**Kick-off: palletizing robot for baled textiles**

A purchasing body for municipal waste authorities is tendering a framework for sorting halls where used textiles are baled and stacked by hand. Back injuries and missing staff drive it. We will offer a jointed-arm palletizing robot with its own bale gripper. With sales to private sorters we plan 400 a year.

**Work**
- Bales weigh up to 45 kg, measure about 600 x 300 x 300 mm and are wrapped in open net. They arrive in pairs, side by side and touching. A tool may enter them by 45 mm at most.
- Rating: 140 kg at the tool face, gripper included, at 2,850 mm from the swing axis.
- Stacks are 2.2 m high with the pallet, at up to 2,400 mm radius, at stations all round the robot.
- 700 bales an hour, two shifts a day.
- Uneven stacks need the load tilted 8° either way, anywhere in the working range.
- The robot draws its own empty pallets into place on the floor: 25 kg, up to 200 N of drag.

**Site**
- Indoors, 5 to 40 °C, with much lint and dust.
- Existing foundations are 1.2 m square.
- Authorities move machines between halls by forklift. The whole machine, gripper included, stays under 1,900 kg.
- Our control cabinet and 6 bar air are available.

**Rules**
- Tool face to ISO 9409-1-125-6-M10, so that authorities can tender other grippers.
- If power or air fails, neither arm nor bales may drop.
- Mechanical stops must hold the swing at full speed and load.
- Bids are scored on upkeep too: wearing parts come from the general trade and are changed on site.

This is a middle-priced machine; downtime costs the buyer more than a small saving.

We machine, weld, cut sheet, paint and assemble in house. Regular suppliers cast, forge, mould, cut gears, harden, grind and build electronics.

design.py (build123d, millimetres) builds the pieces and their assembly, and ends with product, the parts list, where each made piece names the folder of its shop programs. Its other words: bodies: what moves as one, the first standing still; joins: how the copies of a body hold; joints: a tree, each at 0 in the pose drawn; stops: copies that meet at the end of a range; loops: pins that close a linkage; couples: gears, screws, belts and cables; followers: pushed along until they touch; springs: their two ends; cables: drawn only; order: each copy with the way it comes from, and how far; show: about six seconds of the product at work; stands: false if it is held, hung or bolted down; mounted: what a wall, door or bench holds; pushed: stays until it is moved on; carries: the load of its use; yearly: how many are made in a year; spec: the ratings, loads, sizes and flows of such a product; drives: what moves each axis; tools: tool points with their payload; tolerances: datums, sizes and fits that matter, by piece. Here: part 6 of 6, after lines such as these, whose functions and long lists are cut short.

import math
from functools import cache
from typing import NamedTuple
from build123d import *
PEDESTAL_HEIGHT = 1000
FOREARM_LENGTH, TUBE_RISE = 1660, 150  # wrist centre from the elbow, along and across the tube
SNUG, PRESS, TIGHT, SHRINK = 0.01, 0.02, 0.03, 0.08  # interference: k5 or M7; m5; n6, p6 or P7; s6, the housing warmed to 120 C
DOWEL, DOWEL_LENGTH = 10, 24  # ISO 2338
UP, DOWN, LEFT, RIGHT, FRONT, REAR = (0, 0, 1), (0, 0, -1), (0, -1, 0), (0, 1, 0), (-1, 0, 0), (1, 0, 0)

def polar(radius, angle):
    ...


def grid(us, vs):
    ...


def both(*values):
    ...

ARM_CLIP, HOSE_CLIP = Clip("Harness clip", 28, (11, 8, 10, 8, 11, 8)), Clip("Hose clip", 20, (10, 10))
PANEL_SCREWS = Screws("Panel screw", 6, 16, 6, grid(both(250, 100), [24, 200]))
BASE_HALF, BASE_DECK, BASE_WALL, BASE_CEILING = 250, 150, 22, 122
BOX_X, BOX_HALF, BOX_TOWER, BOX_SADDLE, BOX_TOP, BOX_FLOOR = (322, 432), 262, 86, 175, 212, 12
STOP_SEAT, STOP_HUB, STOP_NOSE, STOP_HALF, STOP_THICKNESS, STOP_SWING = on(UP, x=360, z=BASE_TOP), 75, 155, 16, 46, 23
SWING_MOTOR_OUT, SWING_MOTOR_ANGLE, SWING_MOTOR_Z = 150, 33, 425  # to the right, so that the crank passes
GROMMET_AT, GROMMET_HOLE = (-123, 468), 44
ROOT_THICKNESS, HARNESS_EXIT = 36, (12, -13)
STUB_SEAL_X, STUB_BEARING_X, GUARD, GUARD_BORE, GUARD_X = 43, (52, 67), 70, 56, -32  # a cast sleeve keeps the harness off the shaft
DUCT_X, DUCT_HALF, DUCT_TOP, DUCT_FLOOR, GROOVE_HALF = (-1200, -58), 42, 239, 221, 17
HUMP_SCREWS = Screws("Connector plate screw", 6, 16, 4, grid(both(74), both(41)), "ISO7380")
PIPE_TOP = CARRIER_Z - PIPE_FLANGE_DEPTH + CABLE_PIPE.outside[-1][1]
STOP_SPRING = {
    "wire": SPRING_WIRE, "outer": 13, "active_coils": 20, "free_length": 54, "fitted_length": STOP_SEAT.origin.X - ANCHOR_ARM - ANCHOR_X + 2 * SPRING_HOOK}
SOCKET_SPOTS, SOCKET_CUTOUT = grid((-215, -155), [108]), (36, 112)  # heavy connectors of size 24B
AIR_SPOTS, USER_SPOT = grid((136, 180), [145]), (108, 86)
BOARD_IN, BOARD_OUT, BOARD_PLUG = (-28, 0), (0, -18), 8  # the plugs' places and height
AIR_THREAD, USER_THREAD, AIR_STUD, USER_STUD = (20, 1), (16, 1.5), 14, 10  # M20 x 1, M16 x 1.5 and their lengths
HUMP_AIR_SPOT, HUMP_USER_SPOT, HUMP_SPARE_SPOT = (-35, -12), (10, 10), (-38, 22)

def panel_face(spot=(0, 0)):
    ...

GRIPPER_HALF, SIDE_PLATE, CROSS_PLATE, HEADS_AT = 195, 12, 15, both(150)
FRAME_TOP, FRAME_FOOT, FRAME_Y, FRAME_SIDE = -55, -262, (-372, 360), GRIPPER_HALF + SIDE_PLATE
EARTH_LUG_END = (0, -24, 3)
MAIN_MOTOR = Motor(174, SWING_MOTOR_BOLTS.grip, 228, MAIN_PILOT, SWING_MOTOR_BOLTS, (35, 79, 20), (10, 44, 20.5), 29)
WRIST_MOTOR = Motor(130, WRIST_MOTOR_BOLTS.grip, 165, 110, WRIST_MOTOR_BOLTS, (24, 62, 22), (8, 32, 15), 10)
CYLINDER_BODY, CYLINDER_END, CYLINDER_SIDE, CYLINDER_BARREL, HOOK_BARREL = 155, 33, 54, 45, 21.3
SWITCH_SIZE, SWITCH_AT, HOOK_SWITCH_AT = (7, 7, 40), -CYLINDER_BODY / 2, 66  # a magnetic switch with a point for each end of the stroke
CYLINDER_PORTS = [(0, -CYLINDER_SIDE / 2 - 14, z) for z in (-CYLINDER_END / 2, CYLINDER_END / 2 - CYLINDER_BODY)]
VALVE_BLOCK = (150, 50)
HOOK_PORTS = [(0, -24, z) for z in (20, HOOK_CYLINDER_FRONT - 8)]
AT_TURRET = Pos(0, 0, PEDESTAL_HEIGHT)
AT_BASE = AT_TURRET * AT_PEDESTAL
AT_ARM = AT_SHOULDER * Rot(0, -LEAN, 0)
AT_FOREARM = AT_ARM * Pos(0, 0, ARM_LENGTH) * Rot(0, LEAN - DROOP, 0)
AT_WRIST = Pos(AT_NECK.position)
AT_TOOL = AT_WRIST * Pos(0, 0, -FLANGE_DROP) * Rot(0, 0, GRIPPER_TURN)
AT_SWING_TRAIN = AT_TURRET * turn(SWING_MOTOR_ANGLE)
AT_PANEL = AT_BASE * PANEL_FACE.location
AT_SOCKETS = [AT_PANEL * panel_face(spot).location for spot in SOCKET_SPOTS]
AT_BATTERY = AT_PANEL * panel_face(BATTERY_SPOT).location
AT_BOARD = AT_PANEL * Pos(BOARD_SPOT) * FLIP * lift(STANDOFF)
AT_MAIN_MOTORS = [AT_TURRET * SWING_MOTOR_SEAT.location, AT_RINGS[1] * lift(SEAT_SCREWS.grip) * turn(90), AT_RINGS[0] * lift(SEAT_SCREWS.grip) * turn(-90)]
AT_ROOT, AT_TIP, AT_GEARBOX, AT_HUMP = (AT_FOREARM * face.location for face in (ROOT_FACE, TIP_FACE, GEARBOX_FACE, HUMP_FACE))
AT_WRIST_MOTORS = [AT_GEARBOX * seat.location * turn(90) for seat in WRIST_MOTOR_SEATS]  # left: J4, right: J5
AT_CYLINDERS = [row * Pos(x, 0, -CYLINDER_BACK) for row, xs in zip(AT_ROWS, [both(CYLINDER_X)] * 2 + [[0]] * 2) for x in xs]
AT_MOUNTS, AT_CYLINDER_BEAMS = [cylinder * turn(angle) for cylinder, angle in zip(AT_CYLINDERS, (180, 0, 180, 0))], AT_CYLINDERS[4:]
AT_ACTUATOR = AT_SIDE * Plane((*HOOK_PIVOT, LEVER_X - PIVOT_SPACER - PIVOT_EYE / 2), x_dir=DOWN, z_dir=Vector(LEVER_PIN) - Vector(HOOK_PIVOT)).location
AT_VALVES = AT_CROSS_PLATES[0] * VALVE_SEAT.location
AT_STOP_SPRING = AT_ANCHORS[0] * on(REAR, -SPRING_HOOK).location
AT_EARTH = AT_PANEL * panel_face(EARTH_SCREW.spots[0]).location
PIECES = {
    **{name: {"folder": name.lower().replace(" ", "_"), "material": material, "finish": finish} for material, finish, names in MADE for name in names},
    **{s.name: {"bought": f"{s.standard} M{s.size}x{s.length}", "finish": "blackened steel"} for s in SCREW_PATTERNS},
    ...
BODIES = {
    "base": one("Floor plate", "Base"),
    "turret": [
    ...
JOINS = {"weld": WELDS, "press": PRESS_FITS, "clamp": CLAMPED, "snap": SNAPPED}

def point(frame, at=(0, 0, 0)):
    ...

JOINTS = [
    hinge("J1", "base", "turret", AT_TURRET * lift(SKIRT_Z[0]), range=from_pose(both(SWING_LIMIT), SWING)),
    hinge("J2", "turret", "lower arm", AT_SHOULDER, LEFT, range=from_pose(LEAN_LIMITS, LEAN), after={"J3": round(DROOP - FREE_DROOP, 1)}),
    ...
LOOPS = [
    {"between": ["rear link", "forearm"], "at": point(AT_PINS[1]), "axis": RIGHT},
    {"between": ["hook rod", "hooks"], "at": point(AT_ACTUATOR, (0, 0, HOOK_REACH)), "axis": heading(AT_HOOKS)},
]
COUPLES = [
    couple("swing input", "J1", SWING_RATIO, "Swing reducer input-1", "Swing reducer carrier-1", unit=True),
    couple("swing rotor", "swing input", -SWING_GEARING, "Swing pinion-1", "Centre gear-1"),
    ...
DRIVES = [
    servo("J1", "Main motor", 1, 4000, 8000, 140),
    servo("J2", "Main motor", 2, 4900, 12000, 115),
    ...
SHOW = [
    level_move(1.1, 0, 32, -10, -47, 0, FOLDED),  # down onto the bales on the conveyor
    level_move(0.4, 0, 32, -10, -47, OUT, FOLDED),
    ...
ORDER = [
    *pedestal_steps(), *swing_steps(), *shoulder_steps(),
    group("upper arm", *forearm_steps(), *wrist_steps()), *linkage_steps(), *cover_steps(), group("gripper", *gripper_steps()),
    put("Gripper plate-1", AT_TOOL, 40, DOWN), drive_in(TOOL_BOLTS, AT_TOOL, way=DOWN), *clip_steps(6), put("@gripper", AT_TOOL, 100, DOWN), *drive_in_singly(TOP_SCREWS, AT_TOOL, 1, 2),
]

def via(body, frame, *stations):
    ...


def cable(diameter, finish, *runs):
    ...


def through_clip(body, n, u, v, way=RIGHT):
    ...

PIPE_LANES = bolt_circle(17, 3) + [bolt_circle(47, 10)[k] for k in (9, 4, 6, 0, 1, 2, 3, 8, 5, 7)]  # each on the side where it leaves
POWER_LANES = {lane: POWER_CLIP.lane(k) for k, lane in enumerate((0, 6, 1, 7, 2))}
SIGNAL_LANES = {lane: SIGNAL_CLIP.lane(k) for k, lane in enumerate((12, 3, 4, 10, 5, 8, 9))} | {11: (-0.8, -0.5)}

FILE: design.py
def up_the_pipe(start, lane):
    """From a contact behind the connector panel, through a clip under the deck, and up the swing axis, where it twists."""
    (y, z, depth), (u, v) = start, PIPE_LANES[lane]
    box = [((BOX_X[1] + PANEL_SCREWS.grip - depth, y, z), FRONT), ((345, 0.6 * y - 10, 48 + 0.4 * z), (-1, -y / 200, 0))]
    held = through_clip("base", 1, *POWER_LANES[lane], LEFT) if lane in POWER_LANES else through_clip("base", 2, *SIGNAL_LANES[lane], LEFT)
    return (via("base", AT_BASE, *box) + held + via("base", AT_BASE, ((110, 2 * v, 50 - u), FRONT))
            + via("base", AT_TURRET, ((u, v, BASE_CEILING), UP)) + via("turret", AT_TURRET, ((u, v, PIPE_TOP - 8), UP)))


def socket_pin(socket, row):
    return SOCKET_SPOTS[socket][0], SOCKET_SPOTS[socket][1] + 17 * row - 42, 20


LEAD_LANES = [(0, 4), (0, -7)]  # power, encoder


def to_swing_motor(end, lead):
    """Low along the motor's flange, under the crank's eye, and up behind it."""
    out = 13 * lead
    round_it = [((130, -108 - out, 452), (1, -0.3, -0.1)), ((275, -95 - out, 462), (1, 0.4, 0.25)), ((342 + out, -35, end[2] + SWING_MOTOR_Z - 48), (0, 0.8, 1))]
    return through_clip("turret", 7, *LEAD_LANES[lead]) + via("turret", AT_SWING_TRAIN, *round_it) + via("turret", AT_MAIN_MOTORS[0], (end, FRONT))


def to_shoulder_motor(motor, side, plug, lead):
    x, z = GROMMET_AT[0], GROMMET_AT[1] + LEAD_LANES[lead][1]
    out = [((x, side * 160, z), (0, side, 0)), ((x, side * 225, z), (0, side, 0)), ((-200, side * (185 + plug[2]), 498), (-1, side, 0.1))]
    return through_clip("turret", 7 + motor, *LEAD_LANES[lead], (0, -side, 0)) + via("turret", AT_TURRET, *out) + via("turret", AT_MAIN_MOTORS[motor], (plug, FRONT))


def up_the_arm(lane):
    """A loop under the shoulder pays out for J2, and a bow inside the lower arm for J3; then behind the elbow pin, past the shaft's guard and out of the casing's top."""
    (u, v), (x, y) = ARM_CLIP.lane(lane), HARNESS_EXIT
    beside = v - GUARD / 2 - 21
    loop = [((-100 - u, 18 + v, 520), DOWN), ((-152, v, 455 + u), FRONT), ((-198 + u, v, 515), (0.3, 0, 1)), ((-96 + u, 20 + v, 650), (0.2, 0, 1))]
    arm = [((52 + u, 8 + v, 290), (-0.4, -0.2, 1)), ((-40 + u, v - 20, 400), (-0.7, -0.4, 1)), ((-130 + u, v - 60, 560), UP), ((-100 + u, v + 60, 730), (0.3, 0, 1)),
           ((-45 + u, v, 880), (0.3, 0, 1))]
    elbow = [((22 + u, v, -105), (0.4, 0, 1)), ((56 + u, v, 0), UP), ((14 + u, beside + 12, 85), (-0.2, -0.4, 1)), ((x + u, beside, TUBE_RISE), UP), ((x + u, y + v, 240), UP)]
    return (via("turret", AT_TURRET, ((8 + u, 20 + v, 525), (0, 0.2, 1))) + through_clip("turret", 3, -u, -v, LEFT) + via("turret", AT_TURRET, *loop)
            + via("lower arm", AT_ARM, ((108 + u, 32 + v, 105), (-0.5, 0, 1))) + through_clip("lower arm", 4, u, -v) + via("lower arm", AT_ARM, *arm)
            + via("forearm", AT_FOREARM, *elbow) + through_clip("forearm", 5, v, u))


def to_wrist_motor(motor, plug):
    return via("forearm", AT_WRIST_MOTORS[motor], ((plug[0] + 30 + plug[2] / 4, 0, plug[2] - 60), UP), (plug, FRONT))


def along_the_forearm(y, spot, depth):
    duct = [((-45, y, 325), FRONT), ((-230, y, DUCT_FLOOR + 9), FRONT), ((-700, y, DUCT_FLOOR + 8), FRONT), ((-1275, y, DUCT_FLOOR + 8), FRONT)]
    return via("forearm", AT_FOREARM, *duct) + via("forearm", AT_HUMP, ((*spot, HUMP_SCREWS.grip - depth), UP))


def to_the_gripper(spot, height, shift):
    """A free loop beside the wrist, then round the tool flange, here by a third of a turn. The loop holds 0.5 m more; J5's ends wind on 0.4 m."""
    loop = [((150 + shift, 270, 205), (0.6, 0.3, -1)), ((225 + shift, 280, 65), DOWN), ((140, 280, -20 - shift), (-1, 0, -0.35)), ((-50, 265, -50 - shift), (-1, -0.2, -0.2))]
    down = [((-130 - shift, 200, -130), (0, -1, -1))]
    round_it = [((*polar(102, angle), 13 - shift), (*polar(1, angle - 90), 0)) for angle in (45, -5, -55)]
    to_valves = [((-45 - shift, -200, -25), DOWN)]
    return (via("forearm", AT_HUMP, ((*spot, height), UP), ((spot[0] + 10, 90, height + 20), (0, 1, -0.5))) + via("forearm", AT_WRIST, *loop) + via("wrist", AT_WRIST, *down)
            + via("gripper", AT_TOOL, *round_it) + through_clip("gripper", 6, -shift, 0, LEFT)
            + via("gripper", AT_TOOL, *to_valves) + via("gripper", AT_VALVES, ((-VALVE_BLOCK[0] / 2, -2 * shift, 30), REAR)))


SWITCH_LEAD, VALVE_PORTS = 3, (16, 42, 53)  # heights of a valve's two ports and of the inputs


def valve_port(valve, n, side=1, shift=0):
    return via("gripper", AT_VALVES, ((38 * (valve - 1) + shift, side * VALVE_BLOCK[1] / 2, VALVE_PORTS[n]), (0, side, 0)))


def switch_lead(barrel, at):
    return 0, -(barrel + SWITCH_SIZE[1]) / 2, at - SWITCH_SIZE[2] / 2


def gripper_lines():
    """A valve for each head and one for the hooks. Two tubes and the switch's lead run to each cylinder, most of them along the side plates' top edges."""
    lines = []
    for k, cylinder in enumerate(AT_CYLINDERS):
        side, head = 2 * (k % 2) - 1, k // 2
        ends = [[((0, out - 16 + 18 * n, -CYLINDER_BODY - 20), UP), ((0, out + 6, z - 8), UP)] for n, (_, out, z) in enumerate(CYLINDER_PORTS)]
        ends.append([((14, -34, -CYLINDER_BODY - 10), UP), ((12, -31, CYLINDER_END - CYLINDER_BODY), UP), (switch_lead(CYLINDER_BARREL, SWITCH_AT), UP)])
        for n, (diameter, end) in enumerate(zip((8, 8, SWITCH_LEAD), ends)):
            if k < len(AT_MOUNTS):
                x, top = side * (FRAME_SIDE - 9 - 9 * n), FRAME_TOP + 22 + 9 * head
                start, way = valve_port(head, n, shift=5 * side), [((x, HEADS_AT[0], top), RIGHT), ((x + 4 * side * n * n, HEADS_AT[head] + 215, top + 3 * n), RIGHT)]
            elif side < 0:
                start, way = valve_port(0, n, shift=-14), [((12 * n, FRAME_Y[0], FRAME_TOP), LEFT)]
            else:
                start, way = valve_port(1, n, -1), [((20 - 14 * n, HEADS_AT[0], -162), (0, 1, (-0.7, 0, -0.2)[n]))]
                end = [[((-8, CYLINDER_PORTS[0][1] + 6, CYLINDER_PORTS[0][2]), REAR), (CYLINDER_PORTS[1], RIGHT), (end[-1][0], (0, 1, 1))][n]]
            lines.append((diameter, start, via("gripper", AT_TOOL, *way), via("gripper", cylinder, *end)))
    ends = [(6, port, RIGHT) for port in HOOK_PORTS] + [(SWITCH_LEAD, switch_lead(HOOK_BARREL, HOOK_SWITCH_AT), (0, 1, 1))]
    for n, (diameter, *end) in enumerate(ends):
        lines.append((diameter, valve_port(2, n), via("gripper", AT_TOOL, ((-60, -235 - 10 * n, 10), FRONT)), via("hook cylinder", AT_ACTUATOR, end)))
    return lines


def harness():
    black, grey, pale = "black rubber", "grey rubber", "#e4e4e0 plastic"
    cables = []
    for socket, plug, big, small in ((0, "power_plug", 14, 11), (1, "encoder_plug", 8, 8)):
        main, wrist = getattr(MAIN_MOTOR, plug), getattr(WRIST_MOTOR, plug)
        ends = [to_swing_motor(main, socket), to_shoulder_motor(1, 1, main, socket), to_shoulder_motor(2, -1, main, socket)]
        cables += [cable(big, black, up_the_pipe(socket_pin(socket, k), 3 * socket + k), end) for k, end in enumerate(ends)]
        cables += [cable(small, grey, up_the_pipe(socket_pin(socket, 3 + k), 6 + 2 * socket + k), up_the_arm((4, 0)[k] + socket), to_wrist_motor(k, wrist)) for k in (0, 1)]
    cables += [
        cable(8, grey, up_the_pipe((*USER_SPOT, USER_STUD), 11), up_the_arm(3), along_the_forearm(7, HUMP_USER_SPOT, USER_STUD)),
        cable(10, grey, up_the_pipe((*AIR_SPOTS[0], AIR_STUD), 12), up_the_arm(2), along_the_forearm(-7, HUMP_AIR_SPOT, AIR_STUD)),
        cable(10, pale, to_the_gripper(HUMP_USER_SPOT, 44, 5)),
        cable(10, pale, to_the_gripper(HUMP_AIR_SPOT, 26, -5)),
        cable(3, "red rubber", via("base", AT_BATTERY, ((41, 0, -50), REAR)), via("base", AT_BOARD, ((*BOARD_IN, BOARD_PLUG), DOWN))),
        cable(5, black, via("base", AT_BOARD, ((*BOARD_OUT, BOARD_PLUG), UP)), via("base", AT_BASE, ((352, 60, 124), LEFT), ((352, -80, 124), LEFT)), via("base", AT_SOCKETS[1], ((10, 35, -20), UP))),
    ]
    cables += [cable(diameter, grey if diameter == SWITCH_LEAD else pale, *runs) for diameter, *runs in gripper_lines()]
    for k, (socket, y) in enumerate(grid(AT_SOCKETS, both(26))):  # the controller's cables hang from the plugs to the floor
        x = 610 + 35 * (k % 2)
        hang = [((x, SOCKET_SPOTS[k // 2][0] + 8, -20), DOWN), ((x - 30, -170 + 26 * k, -500), DOWN), ((x, -30 + 26 * k, 11 - PEDESTAL_HEIGHT), (0.5, 1, 0))]
        cables.append(cable(20 - 6 * (k % 2), black, via("base", socket, ((0, y, 116), UP)), via("base", AT_BASE, *hang)))
    air = [((510, 160, 40), (0, 0.3, -1)), ((480, 240, -500), DOWN), ((600, 240, 6 - PEDESTAL_HEIGHT), REAR)]
    cables.append(cable(10, pale, via("base", AT_PANEL * panel_face(AIR_SPOTS[0]).location, ((0, 0, 22), UP)), via("base", AT_BASE, *air)))
    earth = [((450, 200, -500), DOWN), ((560, 150, 3 - PEDESTAL_HEIGHT), (1, -0.3, 0))]
    return cables + [cable(5, "#4f7a2a rubber", via("base", AT_EARTH, (EARTH_LUG_END, LEFT)), via("base", AT_BASE, *earth))]


ROBOT_KG, PEDESTAL_KG, GRIPPER_KG, PAYLOAD_KG = 1200, 390, 40, 140  # pedestal and gripper are estimates; the payload includes the gripper

product = {
    "name": "Five-axis palletizing robot, 140 kg, on a pedestal with a twin needle gripper for bales",
    "yearly": 400,
    "pieces": PIECES,
    "bodies": BODIES,
    "joins": [[host, guest, kind] for kind, table in JOINS.items() for host, guests in table.items() for guest in guests],
    "joints": JOINTS,
    "loops": LOOPS,
    "followers": [{"joint": "swing stop", "between": ["Swing stop-1", "Stop dog-1"], "pushed": True}],
    "springs": [{"copy": "Stop spring-1", "from": ["base", point(AT_STOP_SPRING)], "to": ["swing stop", point(AT_STOP_SPRING, (0, 0, STOP_SPRING["fitted_length"]))]}],
    "stops": [{"joint": "swing stop", "at": -angle, "between": ["Swing stop-1", f"Crush sleeve-{n}"]} for n, angle in enumerate(both(STOP_SWING), 1)],
    "couples": COUPLES,
    "drives": DRIVES,
    "tools": [{"on": "Tool flange-1", "at": point(AT_TOOL), "payload_kg": PAYLOAD_KG}],
    # Rails, all from the controller's cabinet, where two contactors behind the stop buttons cut the drives and drop the brakes:
    #   200 V three-phase from five servo amplifiers: J1 to J3 25 A, 75 A peak, 4 mm2; J4 and J5 9 A, 30 A peak, 1.5 mm2; 15 poles of the heavy socket
    #   90 V DC brake outputs, 0.5 A each, and protective earth: 10 poles and the earth of the heavy socket, then in each motor's power cable
    #   5 V, 0.3 A and a serial pair to each encoder, with the motor's thermostat: 30 poles of the signal socket, one cable a motor
    #   24 V, 2 A and a fieldbus pair to the valve block: the user sockets. It drives six coils, and reads its pressure switch and both ends of all seven cylinders.
    #   The robot lifts only when every row reports out. Without 24 V the valves stay as they are; without air the check valves hold the tines.
    # In the base: 6 V, under 1 mA, from four D cells through the battery board to the encoder contacts of the signal socket.
    # Earth: a 6 mm2 lead from the cabinet to the earth screw. The cabinet's breakers guard its rails, and a fuse on the board the cells.
    # Air at 6 bar, in tubes all the way: first inlet on the panel (the second is a spare), forearm union, valve block, cylinders and hook actuator.
    "cables": harness(),
    "order": ORDER,
    "show": SHOW,
    "carries": [{"on": ["Tool flange-1"], "newtons": 10 * PAYLOAD_KG}],
    "stands": False,  # anchored to the floor, inside a fence that keeps people from the moving links
    "mounted": ["Floor plate-1"],
    "tolerances": {"Diamond pin": {"features": [{"at": [(DOWEL + PRESS) / 2, 0, -DOWEL_LENGTH / 4], "size": "js6"}]}},  # p6, drawn at the middle of its band
    "spec": {"grams": 1000 * (ROBOT_KG + PEDESTAL_KG + GRIPPER_KG), "mates": [["Tool flange-1", "PCD 125"]]},
}
